We run pallet stores where people pack at fixed stands and driverless vehicles fetch the pallets. We need a low driverless carrier that drives under a pallet on its stand, lifts it, carries it away and sets it down on another stand. Today forklifts do this, in aisles that cost us a third of the floor.

The aisles are 1,400 mm wide. A pallet cannot turn in them, so it must keep its heading while the vehicle changes direction. The vehicle steers by the codes already on our floor and charges itself. Only trained staff enter the area, and traffic is then stopped. The site is dry and indoors and works two shifts. The same vehicle, refitted, must later go under low shelf racks.

The maker is a mid-sized vehicle builder with sheet-metal, welding, machining, coating and assembly shops. Its suppliers cover casting, forging, stamping, extrusion, spinning, plastics, rubber, gears and electronics.

| Need | Target or limit |
|---|---|
| Pallet with goods | 950 kg, up to 1.3 m tall, centre up to 100 mm off |
| Pallet size | 1,200 x 1,000 mm, 1,200 mm side across the stand |
| Stand | pallet's underside 710 mm up; 950 mm clear between legs |
| Clearance under the pallet, and over the stand once lifted | at least 20 mm each |
| Time to lift | 5 s at most |
| Quarter turn of vehicle under a steady pallet | 4 s at most |
| Loaded speed; stopping distance | 1.5 m/s; 2.5 m at most |
| Height when refitted for the racks | 320 mm at most |
| Own mass | 310 kg at most, for the service hoist |
| Floor | hollows up to 8 mm |
| Work between charges | 2.5 h |
| Life | 500,000 loaded trips |
| Standard | ISO 3691-4 |
| Volume; cost to build | 1,000 a year; about €9,000 |

## Design

**What the stand and the load ask**

The pallet's underside rests at 710 mm. A 60 mm lift from 680 to 740 mm leaves 30 mm before and after. I allow 245 kg for the vehicle, so it weighs 1,195 kg loaded, or 11.7 kN. The load's centre is about 740 + 650 = 1,390 mm up. That height makes starting and stopping the hard cases.

With the raised top and the parts below it, the lift moves about 1,050 kg, or 10.3 kN.

**Turning where the pallet cannot**

The pallet's diagonal is 1.56 m, too much for the aisle. The vehicle must turn beneath it.

| Choice | Taken | Alternative, and why it loses |
|---|---|---|
| Drive | two wheels at mid-length, casters at the corners | wheels 330 mm toward one end: the far end sweeps 2 x (545 + 330) = 1,750 mm |
| Steady pallet | turntable | four mecanum wheels: four wheel drives instead of two, and small rollers on a floor with 8 mm hollows |
| Lift | one crank and four linked bell cranks | four screw jacks: four screws and nuts to buy and keep in step; a flat scissor at 15 degrees needs 10.3 / tan 15 = 38 kN |
| Height | pedestal on a low base | tall body: cannot pass under the racks |

In plan the body is a 1,090 mm circle cut to 830 mm wide. Its safety edges make the body's turning circle 1,106 mm. When the empty deck turns along, its corners sweep 1,217 mm.

**Grip without lifting the front casters**

Six wheels on a rigid frame would leave the drive wheels hanging over a hollow. Springs strong enough for loaded grip, about 4 kN, would lift the empty 2.4 kN vehicle off its casters. So each drive wheel shares a rocker with a rear caster, and its grip grows with the payload.

The pivot's distance behind the axle settles everything. The vehicle brakes at 0.75 m/s² and starts at 0.5 m/s², and the centre of mass is 1.03 m above the pivot.

| Pivot behind axle | Friction needed to brake, pallet 100 mm forward | Front casters lift at, pallet 100 mm back |
|---|---|---|
| 100 mm | 0.26 | 0.20 m/s² |
| **160 mm** | **0.38** | **0.77 m/s²** |
| 240 mm | 0.67 | 1.5 m/s² |

I count on a friction of 0.5. Of these three, only 160 mm then serves both cases. Starts at 0.75 m/s² would leave the second hardly any margin before the front casters lift and the stop pegs catch the frame. The controller therefore holds them to 0.5 m/s², and full speed takes 3 s instead of 2. Stopping out of reverse pulls the same way at 0.75 m/s², but from the creep it lasts only 0.07 s. With a centred load the drive wheels then carry 310/470 x 190/350 = 36% of the weight, or 4.2 kN.

Starting takes 1,195 x 0.5 + 245 N of estimated rolling drag = 0.84 kN, or 42 Nm a wheel. A 750 W servo through 15:1 gives 33 Nm rated and 98 Nm peak. The reducer is rated at 100 Nm. Top speed is 3,000 / 15 = 200 rpm, or 2.1 m/s on 200 mm wheels.

A sleeved peg 80 mm behind the pivot gives the rocker 2.3 degrees each way. The wheel can then sit 10 mm off the line of the casters.

**Sixty millimetres from one motor**

A crank of 30 mm throw makes half a turn. It pulls a connecting rod, which rocks the front cross shaft. Two tie rods bring the rear shaft along. The 80 mm arms swing 22 degrees each way and raise the plate through four links. Two 25 mm posts guide it.

The crank stops at its dead centres, so the load puts no torque on the motor at either end. In between, 10.3 kN x 30 mm, plus the slant of the rods, asks about 330 Nm, and up to 400 Nm with friction. The 300:1 reducer is rated at 500 Nm. At 10 rpm the stroke takes 3 s.

The price is a one-sided pull: the whole lifting force passes through the front left bell crank. That piece is therefore forged, and the other three are the same. The shafts run in spherical plain bearings, which forgive a welded frame.

**Turning 950 kg steadily**

While the vehicle turns under a still pallet, the turntable has only friction to beat. Turning the pallet itself is harder: it has 950 x (1.2² + 1.0²) / 12 = 193 kg m², and a quarter turn in 4 s asks 76 Nm before friction. A 400 W servo through 25:1 and a 20:120 gear pair gives about 170 Nm. The lift plate's spigot for the slewing ring and its seat for the reducer are cut in one setting, which fixes the gear mesh.

**Reaching 740 mm from a low base**

The pedestal is an eight-sided column, 500 mm across flats, in 2 mm sheet. The payload presses it to 9,300 N / 3,500 mm² = 2.7 MPa. Ribs run out toward the deck's corners. The hollow centre lets a camera see the pallet. The pedestal has no electrics, so the turntable needs no slip ring.

**Materials and processes at a thousand a year**

| Pieces | Material | Process, and what it asks |
|---|---|---|
| Frame, rockers | S355 | laser-cut and welded; critical bores finished after welding |
| Bell cranks, 4,000 a year | 42CrMo4 | drop-forged with 5 degrees of draft, then bored and broached |
| Rods, links | S355 | laser-cut flat; eyes finished in one set-up |
| Pins | 16MnCr5 | turned, case-hardened, ground |
| Wheel hubs | A356 | gravity die-cast, drafted from the web; polyurethane tread moulded on |
| Drum under the round plate | A356 | sand-cast, both ends faced |
| Round plate | 6061-T6 | laser-cut, 12 mm |
| Column, deck support | S235; ribs S355 | laser-cut, folded, welded |
| Deck | phenolic laminate | routed |
| Top covers; end bands | ABS | vacuum-formed; cut flat and bent hot |
| Side panels | 5052 | laser-cut, bent |
| Bumper rails | 6063-T6 | extruded, rolled |

The cost aim decides for flat plate and low-cost tools, and for one lift motor. The mass limit puts aluminium in the drum, round plate and side panels.

Motors, reducers, slewing ring, casters, bearings, battery, drives and sensors are bought.

**Power, cables and stopping**

The 51 V, 39 Ah pack lies across the rear and charges through two contacts in the rear wall. A second camera reads the floor codes through the base plate. Heavy supplies run past the right wheel and most signals past the left. Grommets guard the cables at the rails. Free loops serve the rockers and the rising turntable motor. Each kind of circuit has its own plug coding.

An obstacle sensor looks 4 m ahead. Stop buttons, safety edges and the sensor's stop field go to a safety controller. It opens the drives' safe-torque-off channels and then the contactor. The edges can back this up only at a creep, so docking and reversing are held to 0.05 m/s. At 0.1 m/s docking would take half as long, but the ramp alone would take 7 mm, more than the 6 mm an edge still gives after switching. At 0.05 m/s the ramp takes 0.05² / (2 x 0.75) = 1.7 mm and leaves 4.3 mm, or 0.09 s, for the reaction, so this stop is to be tested.

**Building and repairing it**

Weld, finish and coat the frame; press in the guide posts. Fit casters, rockers and wheel motors. Both cross shafts are pressed together on the bench and screwed down whole. Then come the lift gearmotor, lift plate, ear pins, tie rods, slewing ring, electrics and covers. Drum, round plate and pedestal go on last.

With the lift down, the top covers lift off and slide out from under the deck. The battery slides out rearward once the rear cover, well plate, band, charging head and strap are off.

**Check against the brief**

| Target | Verdict |
|---|---|
| 950 kg, 100 mm off centre | missed over a hollow until the front casters are stronger, see below; then to be tested |
| Pallet and 950 mm stand | met: the 850 x 900 mm deck passes the legs and lies within the pallet |
| 20 mm clearances | met on a flat floor: 30 mm each, less a little sag; missed in an 8 mm hollow: with both front casters in it the pallet's front edge sinks 8 x 660 / 470 = 11 mm, and with the drive wheels and rear casters in it the rear edge sinks 8 x 810 / 470 = 14 mm. With only one side's drive wheel and rear caster in it the frame tips: the pallet's corner there sinks 8 x (1 + 340/470 + 295/610) = 18 mm, and the empty deck's opposite corner rises 8 x (585/470 + 730/610 - 1) = 12 mm. The stroke must grow, by how much the sag decides, and the crank's torque with it, to be checked against the reducer's 500 Nm |
| Lift in 5 s | met: 3 s plus short ramps |
| Quarter turn in 4 s | turntable met, 170 Nm; the casters' drag on the turning base to be tested |
| 1.5 m/s; stop in 2.5 m | speed met; 1.5² / (2 x 0.75) = 1.5 m plus reaction, to be tested |
| 1,400 mm aisle | met: at most 1,200 mm over the pallet, which keeps its heading, 1,217 mm over the empty deck's corners, 1,106 mm over the body |
| 320 mm refitted | met: 285 mm over the screw heads with the pedestal off, which leaves 35 mm for pads |
| 310 kg | 245 kg estimated, perhaps 280; to be weighed |
| 8 mm hollows | met at the drive wheels, 10 mm; missed at the front casters: one over a hollow hangs and leaves its load to the other, which is too weak for it; to be tested with stronger ones |
| 2.5 h | about 3 h: cruising takes 245 N x 1.5 m/s / 0.8 + 60 W = 0.52 kW, from 2.0 kWh x 0.8; to be tested. Recharging at 30 A takes 39 x 0.8 / 30 = 1 h, so two shifts need stops at the dock |
| 500,000 trips | to be tested, above all the caster welds |
| ISO 3691-4 | not shown: the risk assessment and the performance levels of the stop functions are to be worked out, then tested |
| €9,000 | not costed; one lift motor, cut plate and simple plastic tools serve it, but the parts list must be priced before release |

Weak spots, of which the casters must change and the gap awaits the risk assessment:

- The lift's one-sided pull twists the frame and loads the right front caster more. Braking with the pallet off centre, it may see about 5.3 kN. It is rated at 4.7 kN at 8 km/h and 5.9 kN at 4 km/h; we run at 5.4 km/h. That allows about 5.5 kN, too little once the other caster hangs over a hollow. Both front casters must be a stronger type, chosen when that load is worked out, and may need more room under the frame.
- The rocker's swing cannot grow, because the hanging rear caster nearly meets the base plate.
- The 5 mm gap round the turntable can trap fingers, so the vehicle depends on the closed area. For service inside it, a two-hand control takes the place of a bridge plug on the safety controller. Lift and turntable then move only while both hands hold it, and nobody else may be within reach. The control comes with the vehicle, with extension leads for the buttons in the covers, so that these can lie beside it. The model has only the socket and its bridge plug so far, not the control or the leads.

To the buyer: the model that follows does not have the stronger front casters, the longer stroke and the two-hand control yet. It cannot be released before the casters are put right, the risk assessment is done and the parts list is priced. The longer stroke can wait only if you confirm that the floor at your stands is flat; until you answer, it stays open too.

design.py (build123d, millimetres) builds the pieces and their assembly, and ends with product, the parts list, where each made piece names the folder of its shop programs. Its other words: bodies: what moves as one, the first standing still; joins: how the copies of a body hold; joints: a tree, each at 0 in the pose drawn; stops: copies that meet at the end of a range; loops: pins that close a linkage; couples: gears, screws, belts and cables; rolls: how it runs on the floor; cables: drawn only; order: each copy with the way it comes from, and how far; show: about six seconds of the product at work; along: threaded on before the wire is fixed; carries: the load of its use; yearly: how many are made in a year; spec: the ratings, loads, sizes and flows of such a product; drives: what moves each axis; tools: tool points with their payload. Part 1 of 4:

FILE: design.py
"""Warehouse pallet lifting AGV: differential drive, bell-crank lift, turntable and pallet pedestal.

The front faces -y and the robot's left is +x."""
import functools
import math

from build123d import *


def sin(a):
    return math.sin(math.radians(a))


def cos(a):
    return math.cos(math.radians(a))


def tan(a):
    return math.tan(math.radians(a))


def polar(r, a, centre=(0, 0)):
    return centre[0] + r * cos(a), centre[1] + r * sin(a)


def ahead(r, a):
    """A place in plan, a degrees to the left of straight ahead."""
    return polar(r, a - 90)


def circle_of(d, count, start=0, centre=(0, 0)):
    return [polar(d / 2, start + 360 * k / count, centre) for k in range(count)]


def corners_of(dx, dy, centre=(0, 0)):
    return [(centre[0] + i * dx / 2, centre[1] + j * dy / 2) for i in (-1, 1) for j in (-1, 1)]


SIDES = (1, -1)  # left, right
CLEAR = {3: 3.4, 4: 4.5, 5: 5.5, 6: 6.6, 8: 9, 10: 11}  # ISO 273 medium
PITCH = {3: 0.5, 4: 0.7, 5: 0.8, 6: 1, 8: 1.25, 10: 1.5, 12: 1, 22: 1.5}
SUNK_M4, SUNK_M5 = 9, 11.2  # countersinks for ISO 10642
LEAD_IN = 0.5
PRESS = 0.03  # a pressed shaft is so much over its hole
PLAY = 0.04  # a running shaft is so much under its bush
DOWEL_D, DOWEL_L, SHEAR_PIN_D, SHEAR_PIN_L = 8, 16, 12, 20  # ISO 2338
SHEAR_HOLE = (SHEAR_PIN_D + 0.1, SHEAR_PIN_L / 2 + 1)  # drill, depth
EDGE_BREAK = 0.4  # chamfer on the cut edges of large plates that a hand meets

# Skin. The turntable sinks into its well with a gap of 5 mm, so the robot works only where people are kept out.
BODY_R, HALF_WIDTH, BODY_H = 545, 415, 275
SKIN = 3
SEAM = 0.5
INSIDE_X = HALF_WIDTH - SKIN
SKIRT_Z, BAND_Z, COVER_Z = 28, 56, 190
SHOULDER_Z, SHOULDER_R, COVER_DRAFT = 226, 38, 4
WELL_R, WELL_Z, WELL_DRAFT, CREST_R = 400, 258, 8, 7
WELL_T, WELL_HOLE_D, WELL_LAP, LIP_R = 1.5, 343, 7, 397  # the cover's lip clears the lowered turntable
LEDGE_Z = WELL_Z - WELL_T
END_SCREW, SIDE_SCREW, DIMPLE_D = polar(428, 80), polar(428, 28), 15  # cover screws, outside the turntable
COVER_SCREWS = [(s * x, -y) for x, y in (END_SCREW, SIDE_SCREW) for s in SIDES]
WRAP_Y, BAND_ARC, BAND_CORNER_R = 263, 48, 13
WRAP_SCREW = (285, 123)
BAND_SCREW_ANGLE, BAND_SCREW_Z = 17, 67
ARCH_L, ARCH_H, ARCH_RAMP = 240, 12, 30
LAMP_ANGLE, LAMP_SPAN, LAMP_H, LAMP_CORNER_R = 32, 20, 18, 14
LAMP_Z = COVER_Z - LAMP_H / 2
LAMP_BOARD, LAMP_BOARD_R, LAMP_SCREW_X = (170, 16), 526, 60
PCB_T = 1.6
WINDOW_W, WINDOW_H = 150, 55
MOUTH_W, MOUTH_H, MOUTH_DEPTH, MOUTH_WALL = 115, 85, 49, 3
MOUTH_TAPER, MOUTH_LEAD_IN = 7, 2  # gathers the dock's floating plug from 12 mm aside
RATING_PLATE, RATING_ANGLE = (95, 60, 1), 13
MOUTH_Z = COVER_Z - MOUTH_H / 2
MOUTH_Y = 493  # back of the charging socket
MOUTH_SCREWS, CONTACT_X, CONTACT_D, CONTACT_H, CONTACT_FLAT = corners_of(76, 52), 20, 20, 5, 8
CONTACT_RIB, CONTACT_PLAY = (2, 14, 2.5), 0.3  # keeps a contact from turning
BUTTON_D = 22  # IEC 60947-5-1 panel hole 22.5
STOP_AT, STOP_Z, STOP_DISH_D = ahead(465, 26), 235, 50
BUTTON_AT, BUTTON_Z, BUTTON_DISH_D = ahead(465, 36), 244, 36
DISH_RIM_R = 6
BUMPER_ARC, BUMPER_SLOT_Z, BUMPER_SLOT_H, BUMPER_SLOT_DEPTH = 46, 42, 14, 8
EDGE_H, EDGE_PROUD, EDGE_ARC = 12, 8, 45  # 2 mm to switch and 6 mm of overtravel
BUMPER_BACK_R, BUMPER_FOOT_R, BUMPER_TOP_Z = 534, 521, 76
BUMPER_SCREWS = [ahead(527, a) for a in (-30, -10, 10, 30)]

# Frame
FRAME_T, BASE_Z = 6, 25
FLOOR_Z = BASE_Z + FRAME_T
BASE_R, BASE_X, BASE_CLAMPS = 533, 408, corners_of(360, 580)
WHEEL_WELL_X, WHEEL_WELL_Y, CAMERA_HOLE_D = 262, 88, 84
RAIL_X, RAIL_Y, RAIL_Z, RAIL_END_Z, RAIL_FULL_Y, RAIL_FRONT_Z = 226, 455, 180, 105, 390, 136
RAIL_OUT_X = RAIL_X + FRAME_T
MOTOR_WINDOW, CABLE_WINDOW, CABLE_WINDOW_AT, GROMMET_T = (104, 108), (90, 56), (-126, 88), 4
GROMMET_ROWS = {72: {-162: 4, -154: 4, -127: 10, -115: 10, -106: 4, -100: 4, -94: 4, -88: 4}, 100: {-141: 12, -104: 6}}  # z, y and diameter of the cables
LOOP_SADDLE_AT, STAY_W, STAY_Y, STAY_SCREWS = (352, 171), 30, -421, [(-429, z) for z in (110, 124)]
CROSS_T, CROSS_H, SILL_H = 8, 57, 36
CROSS_Y, BEAM_Y = (-RAIL_Y, -334), 249
BOLSTER_X, BOLSTER_Y, BOLSTER_WAIST_Y, BOLSTER_RIB = 328, (90, BEAM_Y), 148, (256, 33)
END_W, END_FOOT_SCREWS = 200, [(-75, 52), (75, 52)]
BRACKET_T, BRACKET_R = 3, 4
SIDE_FRAME_Y, SIDE_FOOT_X = 300, 392
SIDE_FOOT_Y = (-285, -222, 222, 285)
SIDE_STUDS = [(-250, 70), (250, 70), (-190, 210), (190, 210)]

# Servos: flange, spigot, bolt circle, screw, shaft, shaft length, and the lengths of stator, brake and encoder
SERVO = {80: (70, 90, 6, 19, 35, 105, 32, 23), 60: (50, 70, 5, 14, 30, 82, 28, 20)}
SERVO_FLANGE_T = 10
SHAFT_KEY = {14: (5, 2), 19: (6, 2.5), 22: (6, 2.5)}  # DIN 6885: width, and height over the shaft

# Wheels and rockers. The frame stands on the front casters and the rocker pivots. Each pivot lies about midway between
# drive wheel and rear caster, so that the wheels grip and the front casters stay down when it starts loaded at 0.5 m/s2 and brakes at 0.75 m/s2.
WHEEL_D, WHEEL_W, WHEEL_X, RIM_D, RIM_T, WEB_T = 200, 60, 325, 170, 8, 12
AXLE_Z = WHEEL_D / 2
PILOT_D, WHEEL_BOLTS = 30, circle_of(52, 6)
ROCKER_X, ROCKER_T, ROCKER_BOSS_R = 290, 12, 70
HUB_NOSE_D, HUB_FACE, HUB_BOLTS, WHEEL_RATIO = 90, 68, circle_of(112, 8, 22.5), 15
HUB_BACK = 45
PIVOT, PIVOT_D, PIVOT_BOSS_D, LUG_X = (160, 125), 25, 44, 316
PIVOT_BOSS_L = LUG_X - RAIL_OUT_X - 1
BUFFER_ARM, BUFFER_D, BUFFER_HOLE_D = 80, 33, 39.5  # the stop lies level behind the pivot
PEG_D, PEG_HEAD_D, PEG_PLAY = 30, 34, 0.6  # under a thin sleeve, so that it stops the rocker before the motor lands
BUFFER_AT, KEEPER_SCREWS = (PIVOT[0] + BUFFER_ARM, PIVOT[1]), [(PIVOT[0] + dy, PIVOT[1]) for dy in (25, 50)]
ROCKER_SWING = 2 * math.degrees(math.asin((BUFFER_HOLE_D - BUFFER_D) / 4 / BUFFER_ARM))
CASTER_X, CASTER_Y, CASTER_H, CASTER_D, CASTER_W, CASTER_TRAIL = 305, 330, 100, 75, 30, 20
CASTER_PLATE, CASTER_BOLTS, CASTER_HOLE_D, CASTER_PAD_T = (100, 80, 6), corners_of(80, 60), 146, 10
GUSSET_L, GUSSET_FLAT, GUSSET_TOE, GUSSET_NOTCH = 120, 40, 5, (12, 32)

# Lift
STROKE, PAYLOAD_KG = 60, 950  # the base lifts 1000 kg, the pedestal included
PAYLOAD_N = round(9.81 * PAYLOAD_KG)
THROW = STROKE / 2
ARM, LINK_L, CON_ROD_L = 80, 65, 110
SWING = math.degrees(math.asin(THROW / ARM))
REACH = ARM * cos(SWING)
SHAFT_Y, SHAFT_Z = (-254, 106), 95
SHAFT_D, SHAFT_END_X, TUBE_D, TUBE_BORE = 40, 223, 45, 41
SEAT_D, BEARING_BORE = SHAFT_D - PRESS, SHAFT_D - 0.02  # mean fits on ground bar k6: N7 in the bell cranks, ISO 12240 in the bearings
BELL_X, BELL_T, BELL_WEB_T, BELL_HUB_L, BELL_HUB_D, BELL_EYE_D = 195, 20, 17, 60, 72, 46
TUBE_X = BELL_X - BELL_HUB_L
FORGE_DRAFT = 5
KEY, KEY_DEPTH, KEYWAY_TOP = (12, 8, 56), 5, 23.3  # DIN 6885 for a 40 shaft
KEY_X = BELL_X - BELL_HUB_L / 2
BEARING_D, BEARING_BALL_D, BEARING_INNER_W, BEARING_OUTER_W = 62, 53, 28, 22  # GE 40
BEARING_SEAT_D, END_PLAY = BEARING_D + 0.03, 0.5  # G7: the outer rings float, so far on each side
BEARING_X = BELL_X + (BEARING_INNER_W - BEARING_OUTER_W) / 2
BLOCK_X, BLOCK_T, BLOCK_L, BLOCK_R, BLOCK_FOOT_H, BLOCK_SCREW_Y = 198, 25, 128, 40, 20, 54
BEARING_SEAT_DEPTH = BEARING_OUTER_W + END_PLAY
PAD_W, PAD_L, PAD_T = 22, 134, 10
BLOCK_Z = FLOOR_Z + PAD_T
ROD_T, CON_ROD_T, ROD_GAP = 12, 20, 1
PIN_D, CRANK_PIN_D, PIN_SEAT_D, PIN_HEAD_D, PIN_HEAD_T = 20, 25, 25, 29, 2
EYE_D = {20: 38, 25: 44}
BUSH_OUTSIDE, BUSH_L, BUSH_PRESS = {20: 23, 25: 28}, 10, 0.05  # ISO 3547, over its H7 seat
BUSH_Z = (ROD_T - BUSH_L) / 2
CIRCLIP = {20: (19, 25), 25: (23.9, 31)}  # DIN 471: groove, outside
CIRCLIP_T, GROOVE_W, PIN_TIP = 1.2, 1.3, 3.5
JOURNAL_L, CON_JOURNAL_L = (ROD_GAP + t + 0.5 for t in (ROD_T, CON_ROD_T))
LINK_X, CON_ROD_X = (BELL_X - BELL_T - ROD_GAP - t for t in (ROD_T, CON_ROD_T))
TIE_X = BELL_X + ROD_GAP
EAR_T, EAR_W, EAR_DROP, EAR_GROOVE = 20, 40, 21, (15, 6.4)
EAR_X = LINK_X - ROD_GAP - EAR_T
LINK_Y = [y + REACH for y in SHAFT_Y]
TIE_Y = [y - THROW for y in SHAFT_Y]
LINK_Z, TIE_Z = SHAFT_Z + THROW, SHAFT_Z + REACH
EAR_Z = LINK_Z + LINK_L
EAR_SCREWS = [(s * (EAR_X + EAR_T / 2), y) for y in LINK_Y for s in SIDES]
CRANK_Y = SHAFT_Y[0] - CON_ROD_L
CRANK_D, CRANK_T, CRANK_BOLTS = 90, 20, circle_of(60, 6, 180)[1:]
CRANK_X = CON_ROD_X - ROD_GAP - CRANK_T
MOUNT_X, MOUNT_T, MOUNT_R = 108, 20, 82
LIFT_NOSE_D, LIFT_FLANGE_D, LIFT_BODY_D, LIFT_BACK, LIFT_RATIO = 120, 160, 130, 95, 300
LIFT_BOLTS = [polar(70, a) for a in (45, 90, 135, 180, 225, 315)]  # none behind the bell crank or the caster bridge
LIFT_Z, LIFT_T = EAR_Z + EAR_DROP, 12
LIFT_PLATE, LIFT_HOLE_D, SPIGOT_H, LIFT_CLAMPS = (332, 430), 184, 3, circle_of(164, 4, 45)
MOTOR_RELIEF_W, MOTOR_RELIEF_DEPTH = 80, 2  # under the lift plate, over the wheel motors
GUIDES, GUIDE_D, GUIDE_PLAY, GUIDE_SEAT_L, GUIDE_TOP_Z = [(90, -184), (-90, 184)], 25, 0.1, 50, 226
SOCKET_D, SOCKET_H, SOCKET_VENT_D, GUIDE_PAD_W, GUIDE_PAD_Y = 50, 77, 10, 90, (-326, -153)
BUSHING_D, BUSHING_L, BUSHING_FLANGE, GUIDE_BOLTS = 35, 40, (62, 6), circle_of(51, 4, 45)
SWITCH_X, SWITCH_Y, SWITCH_D, SWITCH_GAP = -40, -224, 12, 1.2
SWITCH_Z = [LIFT_Z + LIFT_T / 2 - drop for drop in (0, STROKE)]
SWITCH_SCREWS = [(SWITCH_X + dx, SWITCH_Y + 20) for dx in (-14, 14)]

# Turntable
TURNED = -30
MODULE, RING_TEETH, PINION_TEETH, BACKLASH, TURN_RATIO = 3, 120, 20, 0.25, 25
PINION_ANGLE, PINION_W, PINION_BORE, PINION_RECESS, PINION_HUB = 96, 26, 22, (30, 8), (38, 10)
PINION_AT = polar(MODULE * (RING_TEETH + PINION_TEETH) / 2, PINION_ANGLE)
RING_Z, RING_H, RING_STEP, RING_BORE, RACE_D = LIFT_Z + LIFT_T, 25, 5, 200, 265
PINION_Z = RING_Z + 3
INNER_BOLTS, OUTER_BOLTS = circle_of(230, 12, 15), circle_of(305, 12, 15)
SLEEVES, SLEEVE_D, SLEEVE_L = [OUTER_BOLTS[0], OUTER_BOLTS[5]], 14, 10  # centre and clock the drum at both ends
TURN_BODY_D, TURN_SPIGOT_D, TURN_SHOULDER_D, TURN_BOLTS, TURN_INPUT = 76, 50, 28, circle_of(66, 4, 45), (42, -82)
HOME_AT, HOME_MARK_H = polar(168, 75), 3.3  # the mark is an M6 button head under the ring
DRUM_D, DRUM_WALL, DRUM_BOSS_D, DRUM_DRAFT = 335, 9, 24, 1
DRUM_RIB_D, DRUM_RIB_T, DRUM_CLAMPS = 232, 7, circle_of(254, 4)  # the rib and its fixture holes
TABLE_D, TABLE_T, TABLE_HOLE_D = 790, 12, 200
DRUM_Z, TABLE_Z = RING_Z + RING_STEP + RING_H, BODY_H + STROKE
DRUM_H = TABLE_Z - TABLE_T - DRUM_Z

# Pedestal
COLUMN_W, COLUMN_CUT, COLUMN_T = 500, 105, 2
DECK, DECK_T, DECK_CORNER_R, PALLET_Z = (850, 900), 6, 25, 740
GRIP, GRIP_R, GRIP_INSET = (110, 200, 3), 10, (0, 25)
DECK_Z = PALLET_Z - GRIP[2] - DECK_T
TOP, TOP_T, TOP_R, RIM_H = (820, 870), 4, 5, 30
TOP_Z = DECK_Z - TOP_T
TOP_HOLE_D, DECK_HOLE_D, PANE, PANE_SEAT = 460, 120, (135, 3), (136, 3.5)
DECK_SCREWS = corners_of(520, 780) + corners_of(740, 300)
FOOT_T, FOOT_HOLE_D, FOOT_BOLTS, FOOT_DOWELS = 6, 370, circle_of(420, 8), circle_of(420, 2, 22.5)
RIB_L, RIB_T, RIB_OFFSET, RIB_TIP_H, RIB_ROOT_H, RIB_MID_H = 1010, 4, 62, 16, 46, 80
RIB_WALL = (COLUMN_W - COLUMN_CUT) * cos(45)  # where a rib leaves the column

# Electrics
BATTERY, BATTERY_Y = (330, 186, 184), 352
STRAP_W, STRAP_T, STRAP_SCREW_X = 40, 3, 183
FOAM, FOAM_X, STRAP_H = (30, STRAP_W, 4.3), 143, BATTERY[2] + 4  # the 6 mm foam is drawn as the strap squeezes it
DRIVE, DRIVE_X, DRIVE_Y, DRIVE_SCREW_Y = (40, 130, 100), (300, 358), -175, 71
TRAY_T, TRAY_R = 3, 4
FRONT_TRAY, FRONT_TRAY_AT, FRONT_TRAY_SCREWS = (130, 120), (-325, 150), [(-36, -26), (36, -26)]
REAR_TRAY, REAR_TRAY_AT, REAR_TRAY_SCREWS = (112, 220), (250, 188), [(-58, -20), (58, -20)]
CABLE_TRAY, CABLE_TRAY_AT, CABLE_TRAY_SCREWS = (88, 170), (0, 194), [(-72, -28), (72, -28)]
BOARD, BOARD_X, BOARD_SCREWS, STANDOFF_L = 104, 303, corners_of(94, 94), 10
COMPUTER_H, AERIALS = 32, [(-28, -40), (28, -40)]
BOARD_Z = FRONT_TRAY_AT[1] - TRAY_T + STANDOFF_L
MODULE_BASE, MODULE_H, MODULE_X, MODULE_Y, MODULE_SCREWS = (90, 60), 27, 288, 70, [(-39, -24), (39, 24)]
BRIDGE_W, BRIDGE_Y, BRIDGE_Z, BRIDGE_SCREW_Y, CAMERA_SCREW = 70, 58, 128, 74, 26
SHELF_T, SHELF_SCREWS, SENSOR_Y, SENSOR_SCREW_X = 2, [(-50, 116), (50, 116)], -502, 42
SADDLES, SADDLE_SCREW_Y, SADDLE_T, LOOM_H = [(s * 75, -109) for s in SIDES], 32, 3, 11
SHELF_Z = COVER_Z - WINDOW_H
JST = {"XH": (2.5, 4.9, 5.8, 7, 12), "PH": (2, 3.9, 4.5, 6, 8)}  # pitch, the header's length beyond its end pins, its width and height, and the height with the plug
HEADER = {  # series and ways of the boards' sockets: one to each pin-out, so that no lead fits where it does harm
    "feed": ("XH", 2), "proximity": ("XH", 3), "board": ("XH", 4), "input": ("XH", 5), "fieldbus": ("PH", 3), "serial": ("PH", 4)}
PLUG = {  # body, length, nose, and the angle from the nose's flat to its coding groove; no plug enters another kind's socket
    "plus": (22, 24, 16, 90), "minus": (22, 24, 16, 270), "motor": (20, 22, 15, 180), "power": (18, 20, 13, 135), "charge": (16, 20, 11, 225),
    "logic": (11, 16, 7, 80), "supply": (11, 16, 7, 120), "bus": (11, 16, 7, 160), "safety": (11, 16, 7, 200), "encoder": (11, 16, 7, 240), "signal": (11, 16, 7, 280)}
ANGLED, OUTLET_D, OUTLET_L, OUTLET_Z = ("plus", "minus"), 16, 26, 15  # pushed in from above, square to their cable


# ---------------------------------------------------------------- Places and common features

def upright(x):
    """A plate's place: its x and y along the robot's y and z, its thickness toward +x."""
    return Plane.YZ.offset(x).location


def both(x, t):
    """Places of a plate that lies from x to x + t, left and right."""
    return [upright(x), upright(-x - t)]


def outward(s, x, y=0, z=0):
    """A place on side s whose z points away from the centre plane."""
    return Plane((s * x, y, z), (0, s, 0), (s, 0, 0)).location


def inward(s, x, y=0, z=0):
    return outward(-s, -x, y, z)


def radial(r, a, z):
    """A place on the front half whose z points away from the centre line."""
    return Rot(0, 0, a) * Pos(0, -r, z) * Rot(90, 0, 0)


def pattern(places, points, z=0):
    return [place * Pos(x, y, z) for place in places for x, y in points]


HERE, FLIP = Location(), Rot(180, 0, 0)
ENDS = [HERE, Rot(0, 0, 180)]  # front and rear, or left and right


def outline(*corners, mode=Mode.ADD):
    """Draws a polygon in the open sketch; a corner (x, y, r) is rounded."""
    with BuildSketch(mode=Mode.PRIVATE) as shape:
        points = [c[:2] for c in corners]
        area = sum(a[0] * b[1] - a[1] * b[0] for a, b in zip(points, points[1:] + points[:1]))
        Polygon(*(points if area > 0 else points[::-1]), align=None)
        for x, y, r in (c for c in corners if len(c) == 3 and c[2]):
            fillet(shape.vertices().sort_by_distance((x, y, 0))[0], r)
    add(shape.sketch, mode=mode)


def folded(t, *path):
    """Draws the section of a sheet that lies left of the path; a corner (x, y, r) is a bend of inside radius r."""
    points = [Vector(p[0], p[1]) for p in path]
    normals = [Vector(a.Y - b.Y, b.X - a.X).normalized() for a, b in zip(points, points[1:])]
    near, far = [], []
    for corner, point, before, after in zip(path, points, normals[:1] + normals, normals + normals[-1:]):
        other = point + (before + after) * (t / (1 + before.dot(after)))
        r, left = corner[2] if len(corner) == 3 else 0, before.cross(after).Z > 0
        near.append((point.X, point.Y, r and r + t * left))
        far.append((other.X, other.Y, r and r + t * (not left)))
    outline(*near, *far[::-1])


def turned(*profile, mode=Mode.ADD):
    """Revolves a profile of (diameter, z) about z."""
    with BuildSketch(Plane.XZ, mode=Mode.PRIVATE) as half:
        outline(*[(p[0] / 2, *p[1:]) for p in profile])
    revolve(half.sketch, Axis.Z, mode=mode)


def rounds(points, d, z0, z1, mode=Mode.ADD):
    with Locations(*[(x, y, (z0 + z1) / 2) for x, y in points]):
        Cylinder(d / 2, abs(z1 - z0), mode=mode)


def disc(d, z0, z1):
    rounds([(0, 0)], d, z0, z1)


def holes(points, d, z0, z1):
    rounds(points, d, z0, z1, Mode.SUBTRACT)


def bore(d, z0, z1):
    holes([(0, 0)], d, z0, z1)


def holes_at(places, d, depth):
    """Holes that go down from each place."""
    with Locations(*[place * Pos(0, 0, -depth / 2) for place in places]):
        Cylinder(d / 2, depth, mode=Mode.SUBTRACT)


def blind_hole(place, d, depth):
    """A hole that goes down from the place and ends in the drill's point."""
    holes_at([place], d, depth)
    with Locations(place * Pos(0, 0, -depth - 0.15 * d)):
        Cone(0, d / 2, 0.3 * d, mode=Mode.SUBTRACT)


def sunk_holes(points, d, z0, z1, mouth=None):
    """Holes with a 90 degree countersink at z1: a lead-in, unless the mouth's diameter is given."""
    depth = (mouth - d) / 2 if mouth else LEAD_IN
    holes(points, d, z0, z1)
    with Locations(*[(x, y, z1 - depth / 2) for x, y in points]):
        Cone(d / 2, d / 2 + depth, depth, mode=Mode.SUBTRACT)


def block(w, l, z0, z1, r=0, at=((0, 0),), mode=Mode.ADD):
    with BuildSketch(Plane.XY.offset(z0), mode=Mode.PRIVATE) as plan:
        with Locations(*at):
            RectangleRounded(w, l, r) if r else Rectangle(w, l)
    extrude(plan.sketch, z1 - z0, mode=mode)


def windows(points, w, h, r, mode=Mode.SUBTRACT):
    with Locations(*points):
        RectangleRounded(w, h, r, mode=mode)


def circles(points, d, mode=Mode.SUBTRACT):
    with Locations(*points):
        Circle(d / 2, mode=mode)


def takes_a_hand(wire):
    """True of a plate's outline and of its large openings."""
    return wire.length > 200


def break_edges(plate):
    """Chamfers the outline and the large openings on both faces of a flat plate."""
    faces = plate.faces().sort_by(Axis.Z)
    chamfer([edge for face in (faces[0], faces[-1]) for wire in face.wires() if takes_a_hand(wire) for edge in wire.edges()], EDGE_BREAK)


def gear(teeth, backlash):
    """Draws an involute spur gear of 20 degrees, with a tooth on +x."""
    pitch = MODULE * teeth / 2
    base, root, tip = pitch * cos(20), pitch - 1.25 * MODULE, pitch + MODULE

    def half(r):
        roll = math.acos(min(base / r, 1))
        return math.degrees((math.pi * MODULE / 2 - backlash) / (2 * pitch) + tan(20) - math.radians(20) - math.tan(roll) + roll)

    start, step = max(base, root), 360 / teeth
    radii = [start + (tip - start) * (k / 5) ** 1.5 for k in range(6)]
    with BuildLine(mode=Mode.PRIVATE) as tooth:
        for s in SIDES:
            Spline(*[polar(r, s * half(r)) for r in radii])
            if base > root:
                Line(polar(root, s * half(root)), polar(base, s * half(base)))
        ThreePointArc(polar(tip, -half(tip)), (tip, 0), polar(tip, half(tip)))
        ThreePointArc(polar(root, half(root)), polar(root, step / 2), polar(root, step - half(root)))
    add(Face(Wire([edge.rotate(Axis.Z, k * step) for k in range(teeth) for edge in tooth.edges()])))


# ---------------------------------------------------------------- Skin

def dome(sunk=0, bottom=COVER_Z + SEAM):
    """The solid under the top covers' outer face, or under a face that lies so far below it."""
    crest, shoulder = (WELL_R + (BODY_H + 2 - WELL_Z) * tan(WELL_DRAFT), BODY_H + 2), (BODY_R - (SHOULDER_Z - COVER_Z) * tan(COVER_DRAFT), SHOULDER_Z)
    points = [Vector(p) for p in ((0, WELL_Z + SKIN), (WELL_R, WELL_Z + SKIN), crest, shoulder, (BODY_R + COVER_Z * tan(COVER_DRAFT), 0))]
    normals = [Vector(b.Y - a.Y, a.X - b.X).normalized() for a, b in zip(points, points[1:])]
    points = [p + (m + n) * (sunk / (1 + m.dot(n))) for p, m, n in zip(points, normals[:1] + normals, normals + normals[-1:])]
    radii = (0, SKIN + sunk, CREST_R - sunk, SHOULDER_R - sunk, 0)
    with BuildPart() as solid:
        turned(*[(2 * p.X, p.Y, r) for p, r in zip(points, radii)], (0, 0))
        split(bisect_by=Plane.XY.offset(bottom))
    return solid.part


def dished_dome(sunk=0, bottom=COVER_Z + SEAM):
    """The dome with the dishes of the stop button and the lit button, and the dimples of the screws."""
    dishes = [(STOP_AT, STOP_Z, STOP_DISH_D, SKIN, DISH_RIM_R), (BUTTON_AT, BUTTON_Z, BUTTON_DISH_D, SKIN, DISH_RIM_R)]
    with BuildPart() as solid:
        add(dome(sunk, bottom))
        for at, z, d, foot_r, rim_r in dishes + [(at, WELL_Z + SKIN, DIMPLE_D, 2, SKIN + 1) for at in COVER_SCREWS]:
            floor, depth = d + 2 * sunk * tan(32.5), BODY_H - z
            with BuildPart(mode=Mode.PRIVATE) as dish:
                turned((0, 0), (floor, 0, foot_r + sunk), (floor + 2 * depth * tan(25), depth), (0, depth))
            with Locations((*at, z - sunk)):
                add(dish.part, mode=Mode.SUBTRACT)
            flank = solid.faces(Select.LAST).filter_by(GeomType.CONE).sort_by(SortBy.AREA)[0]
            fillet(flank.edges().filter_by(GeomType.BSPLINE), rim_r - sunk)
    return solid.part


def make_top_cover():
    """Lies on the well plate, and lifts straight off with the turntable down."""
    with BuildPart() as cover:
        add(dished_dome())
        add(dished_dome(SKIN, COVER_Z - 1), mode=Mode.SUBTRACT)
        block(2 * (INSIDE_X - SEAM), 2 * BODY_R, 0, 2 * BODY_H, at=[(0, -BODY_R - SEAM)], mode=Mode.INTERSECT)
        bore(2 * LIP_R, COVER_Z, BODY_H)
        holes([STOP_AT, BUTTON_AT], BUTTON_D + 0.5, COVER_Z, BODY_H)
        holes(COVER_SCREWS, CLEAR[6], COVER_Z, BODY_H)
    return cover.part


BAND_APEX = BODY_R / cos(BAND_ARC)  # where the tangents at the ends of the band's arc meet
CORNER_Y = BAND_APEX - HALF_WIDTH * tan(BAND_ARC)


def band_notch(span, height, r):
    """A notch in the band's upper edge, with sides square to the sheet."""
    with BuildPart(mode=Mode.PRIVATE) as notch:
        with BuildSketch(Plane.XZ.rotated((0, 0, -90 - span / 2))):
            with Locations((BODY_R, COVER_Z)):
                Rectangle(6 * SKIN, 2 * height)
        revolve(axis=Axis.Z, revolution_arc=span)
        fillet(notch.edges().filter_by(GeomType.LINE).group_by(Axis.Z)[0], r)
    return notch.part


def band(width, height):
    with BuildPart() as piece:
        with BuildSketch(Plane.XY.offset(BAND_Z)):
            corner = BAND_CORNER_R - SKIN
            folded(SKIN, (-HALF_WIDTH, -WRAP_Y), (-HALF_WIDTH, -CORNER_Y, corner), (0, -BAND_APEX, BODY_R - SKIN), (HALF_WIDTH, -CORNER_Y, corner), (HALF_WIDTH, -WRAP_Y))
        extrude(amount=COVER_Z - BAND_Z)
        add(band_notch(2 * math.degrees(math.asin(width / 2 / (BODY_R - SKIN))), height, 3), mode=Mode.SUBTRACT)
        with Locations(*[Rot(0, 0, s * LAMP_ANGLE) for s in SIDES]):
            add(band_notch(LAMP_SPAN, LAMP_H, LAMP_CORNER_R), mode=Mode.SUBTRACT)
        holes_at([radial(BODY_R + 1, s * BAND_SCREW_ANGLE, BAND_SCREW_Z) for s in SIDES], CLEAR[4], 2 * SKIN)
        holes_at([outward(s, HALF_WIDTH, -WRAP_SCREW[0], WRAP_SCREW[1]) for s in SIDES], CLEAR[4], SKIN)
    return piece.part


def make_front_band():
    return band(WINDOW_W, WINDOW_H)


def make_rear_band():
    return band(MOUTH_W, MOUTH_H)


def make_rating_plate():
    width, height, t = RATING_PLATE
    with BuildPart() as plate:
        with BuildSketch():
            half = math.degrees(width / 2 / BODY_R)
            with BuildLine():
                arcs = [CenterArc((0, 0), r, 90 - half, 2 * half) for r in (BODY_R, BODY_R + t)]
                for end in (0, 1):
                    Line(*[arc @ end for arc in arcs])
            make_face()
        extrude(amount=height / 2, both=True)
    return plate.part


def make_side_panel():
    """Its upper edge follows the dome; a tab at each lower corner closes the bumper rail."""
    skin, eaves, wrap = dome(), COVER_Z + SEAM, WRAP_Y - SEAM
    end = math.sqrt(BODY_R ** 2 - HALF_WIDTH ** 2)
    arch = [(y, max(p.Z for p, _ in skin.find_intersection_points(Axis((HALF_WIDTH, y, 0), (0, 0, 1))))) for y in (end * cos(a) for a in range(6, 180, 6))]
    tip, tab_h = ahead(BODY_R, BUMPER_ARC + 0.1), BAND_Z - SEAM - SKIRT_Z
    with BuildPart() as panel:
        with BuildSketch(Plane.YZ.offset(INSIDE_X)):
            with BuildLine():
                Spline((end, eaves), *arch, (-end, eaves))
                Polyline((-end, eaves), (-wrap, eaves), (-wrap, SKIRT_Z), (wrap, SKIRT_Z), (wrap, eaves), (end, eaves))
            make_face()
        extrude(amount=SKIN)
        with BuildSketch(Plane.XY.offset(SKIRT_Z)):
            folded(SKIN, tip, (HALF_WIDTH, -CORNER_Y, BRACKET_R), (HALF_WIDTH, CORNER_Y, BRACKET_R), (tip[0], -tip[1]))
        extrude(amount=tab_h)
        with BuildSketch(Plane.YZ.offset(INSIDE_X)):
            flat = ARCH_L / 2 - ARCH_RAMP
            outline((-ARCH_L / 2, SKIRT_Z), (ARCH_L / 2, SKIRT_Z), (flat, SKIRT_Z + ARCH_H, 40), (-flat, SKIRT_Z + ARCH_H, 40))
            circles(SIDE_STUDS, 4, Mode.ADD)  # flush clinch studs
        extrude(amount=SKIN, mode=Mode.SUBTRACT)
    return panel.part


LENS_FLANGE_R, LENS_WALL = BODY_R - SKIN, 2.2


def make_lamp_lens():
    """Its z points out of the body from the centre line. The flange is bonded behind the band; two bosses carry the board."""
    half, top = LENS_FLANGE_R * sin(LAMP_SPAN / 2) - 0.3, LAMP_H / 2

    def shell(r0, r1, grow, lip, mode):
        with BuildPart(mode=Mode.PRIVATE) as layer:
            with BuildSketch(Plane.XY.offset(LAMP_BOARD_R + 3)):
                w, low, r = half + grow, -top - grow, LAMP_CORNER_R + grow
                outline((-w, low, r), (w, low, r), (w, top + lip, 1), (-w, top + lip, 1))
            extrude(amount=BODY_R - LAMP_BOARD_R, taper=1)
            Cylinder(r1, 4 * LAMP_H, rotation=(90, 0, 0), mode=Mode.INTERSECT)
            Cylinder(r0, 4 * LAMP_H, rotation=(90, 0, 0), mode=Mode.SUBTRACT)
        add(layer.part, mode=mode)

    with BuildPart() as lens:
        shell(LENS_FLANGE_R - LENS_WALL, LENS_FLANGE_R, 6, 0.4, Mode.ADD)
        shell(LENS_FLANGE_R - 1, BODY_R - 0.2, 0, 0, Mode.ADD)
        shell(LAMP_BOARD_R, BODY_R - 0.2 - LENS_WALL, -LENS_WALL, -LENS_WALL, Mode.SUBTRACT)
        height = math.sqrt((BODY_R - 1.5) ** 2 - LAMP_SCREW_X ** 2) - LAMP_BOARD_R
        with Locations(*[(s * LAMP_SCREW_X, 0, LAMP_BOARD_R) for s in SIDES]):
            Cone(3, 3 + height * tan(1), height, align=(Align.CENTER, Align.CENTER, Align.MIN))
            Cone(1.2, 1.1, 11, align=(Align.CENTER, Align.CENTER, Align.MIN), mode=Mode.SUBTRACT)
    return lens.part


BUMPER_SECTION = [  # radius, height
    (BUMPER_BACK_R, SKIRT_Z), (BODY_R, SKIRT_Z),
    (BODY_R, BUMPER_SLOT_Z - BUMPER_SLOT_H / 2), (BODY_R - BUMPER_SLOT_DEPTH, BUMPER_SLOT_Z - BUMPER_SLOT_H / 2),
    (BODY_R - BUMPER_SLOT_DEPTH, BUMPER_SLOT_Z + BUMPER_SLOT_H / 2), (BODY_R, BUMPER_SLOT_Z + BUMPER_SLOT_H / 2),
    (BODY_R, BAND_Z), (BODY_R - SKIN, BAND_Z), (BODY_R - SKIN, BUMPER_TOP_Z), (BODY_R - 3 * SKIN, BUMPER_TOP_Z),
    (BODY_R - 3 * SKIN, BAND_Z), (BUMPER_BACK_R, BAND_Z - 2),
    (BUMPER_BACK_R, FLOOR_Z + SKIN), (BUMPER_FOOT_R, FLOOR_Z + SKIN), (BUMPER_FOOT_R, FLOOR_Z), (BUMPER_BACK_R, FLOOR_Z)]
EDGE_LEAD_D = 7


def make_bumper_rail():
    with BuildPart() as rail:
        with BuildSketch(Plane.XZ.rotated((0, 0, -90 - BUMPER_ARC))):
            outline(*BUMPER_SECTION)
        revolve(axis=Axis.Z, revolution_arc=2 * BUMPER_ARC)
        holes(BUMPER_SCREWS, CLEAR[4], FLOOR_Z, FLOOR_Z + SKIN)
        holes_at([radial(BODY_R, s * BAND_SCREW_ANGLE, BAND_SCREW_Z) for s in SIDES], 4, 4 * SKIN)
        holes_at([radial(BODY_R, 0, BUMPER_SLOT_Z)], EDGE_LEAD_D, 5 * SKIN)
    return rail.part


def make_well_plate():
    """One half; once its cover is off, it slides out under the lowered turntable."""
    with BuildPart() as plate:
        with BuildSketch():
            Circle(LIP_R + WELL_LAP)
            for x, y in COVER_SCREWS:
                with Locations(Pos(x, y) * Rot(0, 0, math.degrees(math.atan2(y, x))) * Pos(-20, 0)):
                    SlotCenterToCenter(40, 18)
            circles([(0, 0)], WELL_HOLE_D)
            circles(COVER_SCREWS, CLEAR[5])
            split(bisect_by=Plane.XZ.offset(SEAM))
        extrude(amount=WELL_T)
    return plate.part


def make_side_frame():
    """Carries a side panel, the ends of both bands, the well plates and the tips of both covers."""
    foot, ledge, root, tip = SIDE_FOOT_X - 10, SIDE_SCREW[0] - 12, SIDE_SCREW[1] - 26, SIDE_SCREW[1] + 10
    with BuildPart() as frame:
        with BuildSketch(Plane.XZ):
            folded(BRACKET_T, (foot, FLOOR_Z), (INSIDE_X, FLOOR_Z, BRACKET_R), (INSIDE_X, LEDGE_Z, BRACKET_R), (ledge, LEDGE_Z))
        extrude(amount=SIDE_FRAME_Y, both=True)
        with BuildSketch(Plane.YZ):
            eaves = LEDGE_Z - 21
            half = [(WHEEL_WELL_Y + 22, WHEEL_D + 6, 50), (WHEEL_WELL_Y + 22, 0), (SIDE_FRAME_Y, 0), (SIDE_FRAME_Y, COVER_Z, 10), (root + 20, eaves, 10), (root, eaves, 4), (root, BODY_H)]
            outline(*half, *[(-p[0], *p[1:]) for p in half[::-1]])
            windows([(s * 203, 140) for s in SIDES], 124, 100, 15)
            circles(SIDE_STUDS, CLEAR[4])
            circles([(s * WRAP_SCREW[0], WRAP_SCREW[1]) for s in SIDES], CLINCH[4][0])
        extrude(amount=HALF_WIDTH, mode=Mode.INTERSECT)
        block(24, 2 * tip, LEDGE_Z - BRACKET_T, LEDGE_Z, 6, [(SIDE_SCREW[0], 0)])
        holes([(SIDE_FOOT_X, y) for y in SIDE_FOOT_Y], CLEAR[5], FLOOR_Z, FLOOR_Z + BRACKET_T)
        holes([(SIDE_SCREW[0], s * SIDE_SCREW[1]) for s in SIDES], CLINCH[5][0], LEDGE_Z - BRACKET_T, LEDGE_Z)
    return frame.part


def make_end_bracket():
    """Carries the middle of a cover, and the sensor shelf or the charging socket."""
    web = -RAIL_Y - BRACKET_T
    with BuildPart() as bracket:
        with BuildSketch(Plane.YZ):
            folded(BRACKET_T, (15 - WELL_R, LEDGE_Z), (web + 20, LEDGE_Z, BRACKET_R), (web, LEDGE_Z - 20, BRACKET_R), (web, FLOOR_Z + 11))
        extrude(amount=END_W / 2, both=True)
        with BuildSketch(Plane.XZ.offset(RAIL_Y)):
            circles(END_FOOT_SCREWS, CLEAR[6], Mode.ADD)
            circles(SHELF_SCREWS + [(x, MOUTH_Z + z) for x, z in MOUTH_SCREWS], CLINCH[4][0], Mode.ADD)
            windows([(0, 80)], 110, 40, 8, Mode.ADD)
        extrude(amount=BRACKET_T, mode=Mode.SUBTRACT)
        holes(COVER_SCREWS[:2], CLINCH[5][0], LEDGE_Z - BRACKET_T, LEDGE_Z)
    return bracket.part


def make_sensor_shelf():
    """Floor and cheeks of the front window."""
    back, front, half = -RAIL_Y - BRACKET_T, -math.sqrt((BODY_R - SKIN - 1) ** 2 - (WINDOW_W / 2 + SHELF_T) ** 2), WINDOW_W / 2 + SHELF_T
    under, cheek = SHELF_Z - SHELF_T, back - 10
    with BuildPart() as shelf:
        with BuildSketch(Plane.XZ.offset(-cheek)):
            folded(SHELF_T, (-half, COVER_Z), (-half, under, SHELF_T), (half, under, SHELF_T), (half, COVER_Z))
        extrude(amount=cheek - front)
        with BuildSketch(Plane.YZ):
            folded(SHELF_T, (back, SHELF_SCREWS[0][1] - 8), (back, SHELF_Z, SHELF_T), (cheek, SHELF_Z))
        extrude(amount=SHELF_SCREWS[1][0] + 10, both=True)
        holes_at(pattern([Plane.XZ.offset(SHELF_T - back).location], SHELF_SCREWS), CLEAR[4], SHELF_T)
        holes([(s * SENSOR_SCREW_X, SENSOR_Y) for s in SIDES], CLINCH[4][0], under, SHELF_Z)
    return shelf.part


def socket_body(wall=0):
    """The funnel of the charging socket, or the room inside its wall."""
    inset = 2 * (MOUTH_DEPTH - wall) * tan(MOUTH_TAPER) + 2 * wall + 1
    with BuildPart(mode=Mode.PRIVATE) as funnel:
        with BuildSketch(Plane.XY.offset(wall)):
            Rectangle(MOUTH_W - inset, MOUTH_H - inset)
        extrude(amount=MOUTH_DEPTH - wall, taper=-MOUTH_TAPER)
        fillet([e for e in funnel.edges() if e.center().Z < MOUTH_DEPTH - 1], 5 - wall)
    return funnel.part


def make_charging_socket():
    with BuildPart() as socket:
        add(socket_body())
        add(socket_body(MOUTH_WALL), mode=Mode.SUBTRACT)
        chamfer(socket.faces().sort_by(Axis.Z)[-1].inner_wires()[0].edges(), MOUTH_LEAD_IN)
        w, l, h = CONTACT_RIB
        block(w, l, MOUTH_WALL, MOUTH_WALL + h, 0.6, [(s * (CONTACT_X - CONTACT_FLAT - CONTACT_PLAY - w / 2), 0) for s in SIDES])
        holes(MOUTH_SCREWS, CLEAR[4], 0, MOUTH_WALL)
        holes([(s * CONTACT_X, 0) for s in SIDES], CLEAR[6], 0, MOUTH_WALL)
    return socket.part


CONTACT = [(0, -17), (4.6, -17), (6, -16.3), (6, 0), (CONTACT_D, 0), (CONTACT_D, CONTACT_H), (0, CONTACT_H)]  # M6 stem


def turned_piece(profile):
    with BuildPart() as piece:
        turned(*profile)
    return piece.part


def make_charging_contact():
    with BuildPart() as contact:
        turned(*CONTACT)
        split(bisect_by=Plane.YZ.offset(-CONTACT_FLAT))
    return contact.part


# ---------------------------------------------------------------- Frame

def make_base_plate():
    def around(points):
        return [(s * x, s * y) for x, y in points for s in SIDES]

    with BuildPart() as plate:
        with BuildSketch() as plan:
            Circle(BASE_R)
            Rectangle(2 * BASE_X, 2 * BODY_R, mode=Mode.INTERSECT)
            fillet(plan.vertices(), 20)
            windows(around([(BASE_X, 0)]), 2 * (BASE_X - WHEEL_WELL_X), 2 * WHEEL_WELL_Y, 15)
            fillet([plan.vertices().sort_by_distance((x, y, 0))[0] for x, y in corners_of(2 * BASE_X, 2 * WHEEL_WELL_Y)], 3)
            circles(corners_of(2 * CASTER_X, 2 * CASTER_Y), CASTER_HOLE_D)
            circles([(0, 0)], CAMERA_HOLE_D)
            circles(BLOCKS + BLOCK_SCREWS, 13)  # room for taps and reamers
            circles(GUIDES, SOCKET_VENT_D + 2)
            circles(BASE_CLAMPS, CLEAR[6])  # for the router's fixture
            circles(around(BUMPER_SCREWS) + DRIVE_SCREWS + SADDLE_SCREWS, 4)
            circles(around([(SIDE_FOOT_X, y) for y in SIDE_FOOT_Y] + [(0, BRIDGE_SCREW_Y)]) + SWITCH_SCREWS + STRAP_SCREWS, 5)
        extrude(amount=FRAME_T)
        break_edges(plate)
    return plate.part


BLOCKS = [(s * (BLOCK_X + BLOCK_T / 2), y) for y in SHAFT_Y for s in SIDES]
BLOCK_SCREWS = [(x, y + dy) for x, y in BLOCKS for dy in (-BLOCK_SCREW_Y, BLOCK_SCREW_Y)]
DRIVE_SCREWS = [(s * x, DRIVE_Y + dy) for s in SIDES for x in DRIVE_X for dy in (-DRIVE_SCREW_Y, DRIVE_SCREW_Y)]
SADDLE_SCREWS = [(x, y + s * SADDLE_SCREW_Y) for x, y in SADDLES for s in SIDES]
STRAP_SCREWS = [(s * STRAP_SCREW_X, BATTERY_Y) for s in SIDES]
TRAY_SCREWS = [(at[0] + y, at[1] + z) for at, screws in ((FRONT_TRAY_AT, FRONT_TRAY_SCREWS), (REAR_TRAY_AT, REAR_TRAY_SCREWS), (CABLE_TRAY_AT, CABLE_TRAY_SCREWS)) for y, z in screws]


def make_rail():
    with BuildPart() as rail:
        with BuildSketch():
            outline((-RAIL_Y, FLOOR_Z), (RAIL_Y, FLOOR_Z), (RAIL_Y, RAIL_END_Z, 20), (RAIL_FULL_Y, RAIL_Z, 20), (SHAFT_Y[0] + 34, RAIL_Z, 20),
                    (SHAFT_Y[0] - 16, RAIL_FRONT_Z, 20), (-RAIL_Y, RAIL_FRONT_Z, 15))
            circles([(CRANK_Y + y, TIE_Z + z) for y, z in LIFT_BOLTS[4:]], 15)  # for the screwdriver
            windows([(0, AXLE_Z)], *MOTOR_WINDOW, 10)
            front, (near, far), top = BOLSTER_Y[0] - 1, (BEAM_Y - 0.2, BEAM_Y + CROSS_T + 0.2), FLOOR_Z + CROSS_H
            outline((front, 0), (far, 0), (far, top), (near, top), (near, BLOCK_Z), (front, BLOCK_Z, 1), mode=Mode.SUBTRACT)
            windows([CABLE_WINDOW_AT], *CABLE_WINDOW, 6)
            circles([PIVOT], PIVOT_D)
            circles([BUFFER_AT], PEG_D + PEG_PLAY)
            circles(TRAY_SCREWS + [(s * y, z) for s in SIDES for y, z in STAY_SCREWS], 5)
            circles([(LOOP_SADDLE_AT[0] + s * SADDLE_SCREW_Y, LOOP_SADDLE_AT[1]) for s in SIDES], 4)
        extrude(amount=FRAME_T)
    return rail.part

def cross_bar(*top):
    with BuildPart() as member:
        with BuildSketch():
            snipe = 8  # clears the rails' seams
            half = [(RAIL_X - snipe, FLOOR_Z), (RAIL_X, FLOOR_Z + snipe), *top]
            outline(*half, *[(-p[0], *p[1:]) for p in half[::-1]])
            circles(END_FOOT_SCREWS, 6)
        extrude(amount=CROSS_T)
    return member.part


def make_cross_member():
    """Its ends rise to back the caster bridges and their gussets."""
    return cross_bar((RAIL_X, RAIL_FRONT_Z), (RAIL_X - 12, RAIL_FRONT_Z), (RAIL_X - 70, FLOOR_Z + CROSS_H, 30))


def make_battery_sill():
    """Low enough for the battery to slide out over it under the lowered turntable."""
    return cross_bar((RAIL_X, FLOOR_Z + SILL_H))


def make_pivot_beam():
    """Runs through both rails, and with the bolster carries the bending from one pivot lug to the other."""
    with BuildPart() as beam:
        block(2 * BOLSTER_X, CROSS_H, 0, CROSS_T, at=[(0, FLOOR_Z + CROSS_H / 2)])
    return beam.part


def make_bolster():
    """Ties one pivot lug to the other, and carries the rear bearing blocks and the rear guide."""
    (front, back), inner, outer, toe = BOLSTER_Y, BLOCKS[0][0] - PAD_W / 2, BOLSTER_X, SHAFT_Y[1] - PAD_L / 2
    with BuildPart() as bolster:
        with BuildSketch():
            pad = inner + PAD_W
            half = [(inner, front, 10), (inner, toe, 4), (pad, toe, 4), (pad, front, 2), (outer, front, 4), (outer, back), (inner, back), (inner, BOLSTER_WAIST_Y, 10)]
            near = GUIDES[1][0] + SOCKET_D / 2 + 9  # clears the lowered turn reducer
            lobe = [(near, BOLSTER_WAIST_Y, 10), (near, back), (near - GUIDE_PAD_W, back), (near - GUIDE_PAD_W, BOLSTER_WAIST_Y, 10)]
            outline(*half, *lobe, *[(-p[0], *p[1:]) for p in half[::-1]])
            circles(BLOCK_SCREWS[4:], 10)
            circles(GUIDES[1:], SOCKET_VENT_D + 2)
        extrude(amount=PAD_T)
        sunk_holes(BLOCKS[2:], SHEAR_PIN_D, 0, PAD_T)
    return bolster.part


def make_guide_pad():
    with BuildPart() as pad:
        block(GUIDE_PAD_W, GUIDE_PAD_Y[1] - GUIDE_PAD_Y[0], 0, PAD_T, 2, [(GUIDES[0][0], sum(GUIDE_PAD_Y) / 2)])
        holes(GUIDES[:1], SOCKET_VENT_D + 2, 0, PAD_T)
    return pad.part


def make_bolster_rib():
    half, height = BOLSTER_RIB[0] / 2, BOLSTER_RIB[1]
    with BuildPart() as piece:
        with BuildSketch():
            outline((-half, 0), (half, 0), (half, 8), (half - 40, height, 20), (40 - half, height, 20), (-half, 8))
        extrude(amount=CROSS_T)
    return piece.part


def make_pivot_lug():
    front, back, rim = BOLSTER_Y[0] + 4, BEAM_Y, 32
    tail, top = BUFFER_AT[0] + rim, PIVOT[1] + rim
    with BuildPart() as lug:
        with BuildSketch():
            outline((front, BLOCK_Z), (back, BLOCK_Z), (back, FLOOR_Z + CROSS_H), (tail, BUFFER_AT[1] - 15, 20), (tail, top, 27), (PIVOT[0] - rim, top, 27))
            circles(KEEPER_SCREWS, 5)
            circles([PIVOT], PIVOT_D)
            circles([BUFFER_AT], PEG_HEAD_D + PEG_PLAY)
        extrude(amount=FRAME_T)
    return lug.part


def make_caster_bridge():
    leg, half = CASTER_HOLE_D / 2 + 11, CASTER_PLATE[1] / 2 + 3
    with BuildPart() as bridge:
        with BuildSketch(Plane.XZ):
            folded(CASTER_PAD_T, (leg, FLOOR_Z - CASTER_H), (leg, CASTER_PAD_T, 15), (RAIL_OUT_X - CASTER_X, CASTER_PAD_T))
        extrude(amount=half, both=True)
        with BuildSketch():
            edge = CASTER_PLATE[0] / 2 + 3
            outline((-leg, -half), (edge, -half, 6), (edge, -20, 6), (leg, -20), (leg, 20), (edge, 20, 6), (edge, half, 6), (-leg, half))
        extrude(amount=CASTER_H, both=True, mode=Mode.INTERSECT)
        holes(CASTER_BOLTS, 8, 0, CASTER_PAD_T)
    return bridge.part


def make_caster_gusset():
    """Stands on the caster bridge in line with the cross member, and hands the caster's moment on to it."""
    height = RAIL_FRONT_Z - CASTER_H - CASTER_PAD_T
    with BuildPart() as gusset:
        with BuildSketch():
            snipe = 6  # clears the bridge's seam
            outline((snipe, 0), (GUSSET_L, 0), (GUSSET_L, GUSSET_TOE), (GUSSET_FLAT, height, 30), (0, height), (0, snipe))
        extrude(amount=CROSS_T)
    return gusset.part


def make_bearing_pad():
    with BuildPart() as pad:
        block(PAD_W, PAD_L, 0, PAD_T, 4)
        holes([(0, s * BLOCK_SCREW_Y) for s in SIDES], 10, 0, PAD_T)
        sunk_holes([(0, 0)], SHEAR_PIN_D, 0, PAD_T)
    return pad.part


def make_lift_mount():
    """Straddles both cross members, and stands on the guide pad with its toe."""
    front, back = CROSS_Y[0] + CROSS_T, CROSS_Y[1]
    with BuildPart() as mount:
        with BuildSketch():
            saddle, toe, top = FLOOR_Z + CROSS_H, CRANK_Y + MOUNT_R, TIE_Z + MOUNT_R
            outline((front, FLOOR_Z), (back, FLOOR_Z), (back, saddle), (back + CROSS_T + 0.3, saddle), (back + CROSS_T + 0.3, BLOCK_Z), (toe, BLOCK_Z),
                    (toe, top, MOUNT_R), (CROSS_Y[0], top, MOUNT_R + CROSS_T), (CROSS_Y[0], saddle), (front, saddle))
            circles([(CRANK_Y + y, TIE_Z + z) for y, z in LIFT_BOLTS], CLEAR[8])
        extrude(amount=MOUNT_T)
        sunk_holes([(CRANK_Y, TIE_Z)], LIFT_NOSE_D, 0, MOUNT_T)
    return mount.part


def make_mount_lid():
    """Closes the bay between the lift mount and the left rail to a box, which takes the pull of the connecting rod."""
    front, back = CROSS_Y[0] + CROSS_T, CROSS_Y[1]
    with BuildPart() as lid:
        block(RAIL_X - MOUNT_X - MOUNT_T, back - front, 0, FRAME_T, at=[((RAIL_X + MOUNT_X + MOUNT_T) / 2, (front + back) / 2)])
        chamfer(lid.edges().filter_by(Axis.Z), 6)  # clears the upright seams, and vents the box
    return lid.part


def sleeve(inside, outside, length):
    """The profile of a sleeve with a lead-in at the top of its bore."""
    return [(inside, 0), (outside, 0), (outside, length - LEAD_IN), (outside - 2 * LEAD_IN, length), (inside + 2 * LEAD_IN, length), (inside, length - LEAD_IN)]


GUIDE_FLOOR = SOCKET_H - GUIDE_SEAT_L + 0.6  # the seat ends in the drill's cone, on which the post's chamfered foot stops
GUIDE_SOCKET = [(SOCKET_VENT_D, 0), *sleeve(GUIDE_D, SOCKET_D, SOCKET_H)[1:], (GUIDE_D, GUIDE_FLOOR), (SOCKET_VENT_D, GUIDE_FLOOR - 0.3 * (GUIDE_D - SOCKET_VENT_D))]


def make_guide_socket():
    return turned_piece(GUIDE_SOCKET)


BUFFER_L = ROCKER_T + 8
KEEPER_DEPTH, KEEPER_AT = 3, LUG_X + FRAME_T - RAIL_X + 1


def kept_end(d):
    """The outer end of a pin, with the groove for the keeper plate."""
    near, far, root = KEEPER_AT - 0.1, KEEPER_AT + BRACKET_T + 0.3, d - 2 * KEEPER_DEPTH
    return [(d, near), (root, near), (root, far), (d, far), (d, KEEPER_AT + 8), (0, KEEPER_AT + 8)]


STOP_PEG = [(0, 0), (PEG_D - 2, 0), (PEG_D, 1), (PEG_D, KEEPER_AT - 14), (PEG_HEAD_D, KEEPER_AT - 8), *kept_end(PEG_HEAD_D)]


def make_stop_peg():
    return turned_piece(STOP_PEG)


def make_stop_buffer():
    with BuildPart() as buffer:
        disc(BUFFER_D, 0, BUFFER_L)
        bore(PEG_D, 0, BUFFER_L)
    return buffer.part


# ---------------------------------------------------------------- Rockers and wheels

def make_rocker():
    seat, tail = CASTER_H + CASTER_PAD_T, CASTER_Y + CASTER_PLATE[1] / 2 - 5
    low, high, back = AXLE_Z - ROCKER_BOSS_R, AXLE_Z + ROCKER_BOSS_R, PIVOT[1] + 35
    with BuildPart() as rocker:
        with BuildSketch():
            outline((-ROCKER_BOSS_R - 0.5, low, ROCKER_BOSS_R - 1), (30, low, 60), (80, 52, 60), (PIVOT[0] + 20, 54, 60), (BUFFER_AT[0] + 35, seat, 10),
                    (tail, seat), (tail, seat + 18, 8), (BUFFER_AT[0] + 30, back, 100), (66, back, 40), (26, high, 60), (-ROCKER_BOSS_R - 0.5, high, ROCKER_BOSS_R - 1))
            circles([(y, AXLE_Z + z) for y, z in HUB_BOLTS], CLEAR[6])
            circles([PIVOT], PIVOT_BOSS_D + 0.3)
            circles([BUFFER_AT], BUFFER_HOLE_D)
            circles([(0, AXLE_Z)], HUB_NOSE_D)
        extrude(amount=ROCKER_T)
    return rocker.part


PIVOT_BOSS = sleeve(BUSH_OUTSIDE[PIVOT_D], PIVOT_BOSS_D, PIVOT_BOSS_L)


def make_pivot_boss():
    return turned_piece(PIVOT_BOSS)


def make_caster_pad():
    with BuildPart() as pad:
        block(CASTER_PLATE[0] + 6, CASTER_PLATE[1] + 6, 0, CASTER_PAD_T, 8)
        holes(CASTER_BOLTS, 8, 0, CASTER_PAD_T)
    return pad.part


PIVOT_PIN = [(0, 0), (PIVOT_D - PLAY - 2, 0), (PIVOT_D - PLAY, 1), *kept_end(PIVOT_D - PLAY)]


def make_pivot_pin():
    return turned_piece(PIVOT_PIN)


def make_keeper_plate():
    with BuildPart() as keeper:
        near, far = PIVOT_D / 2 - KEEPER_DEPTH + 0.5, BUFFER_ARM - PEG_HEAD_D / 2 + KEEPER_DEPTH - 0.5
        with BuildSketch():
            with Locations((PIVOT[0] + (near + far) / 2, PIVOT[1])):
                RectangleRounded(far - near, 30, 3)
        extrude(amount=BRACKET_T)
        holes(KEEPER_SCREWS, CLEAR[5], 0, BRACKET_T)
    return keeper.part


WEB_Z = ROCKER_X + HUB_FACE - WHEEL_X


def wheel_casting(stock=0):
    """The hub with its two cast hollows, and stock on the faces that are turned."""
    inside, pad = RIM_D - 2 * RIM_T, 80
    low, high = WEB_Z + 2, WEB_Z + WEB_T - 2
    with BuildPart(mode=Mode.PRIVATE) as hub:
        turned((0, WEB_Z - stock), (pad - 2 * stock, WEB_Z - stock), (pad + 4, low, 3), (inside - 2 * low * tan(3), low, 5), (inside + 2 * stock * tan(3), -stock), (RIM_D + 2 * stock, -stock),
               (RIM_D + 4 * stock, (low + high) / 2), (RIM_D + 2 * stock, WHEEL_W + stock),
               (inside + 2 * stock * tan(3), WHEEL_W + stock), (inside - 2 * (WHEEL_W - high) * tan(3), high, 5), (pad + 4, high, 3), (pad - 2 * stock, high + 2 + stock), (0, high + 2 + stock))
    return hub.part


def make_wheel_hub():
    with BuildPart() as hub:
        add(wheel_casting())
        turned((0, WEB_Z), (PILOT_D + 2 * LEAD_IN, WEB_Z), (PILOT_D, WEB_Z + LEAD_IN), (PILOT_D, WHEEL_W), (0, WHEEL_W), mode=Mode.SUBTRACT)
        holes(WHEEL_BOLTS, CLEAR[8], 0, WHEEL_W)
    return hub.part
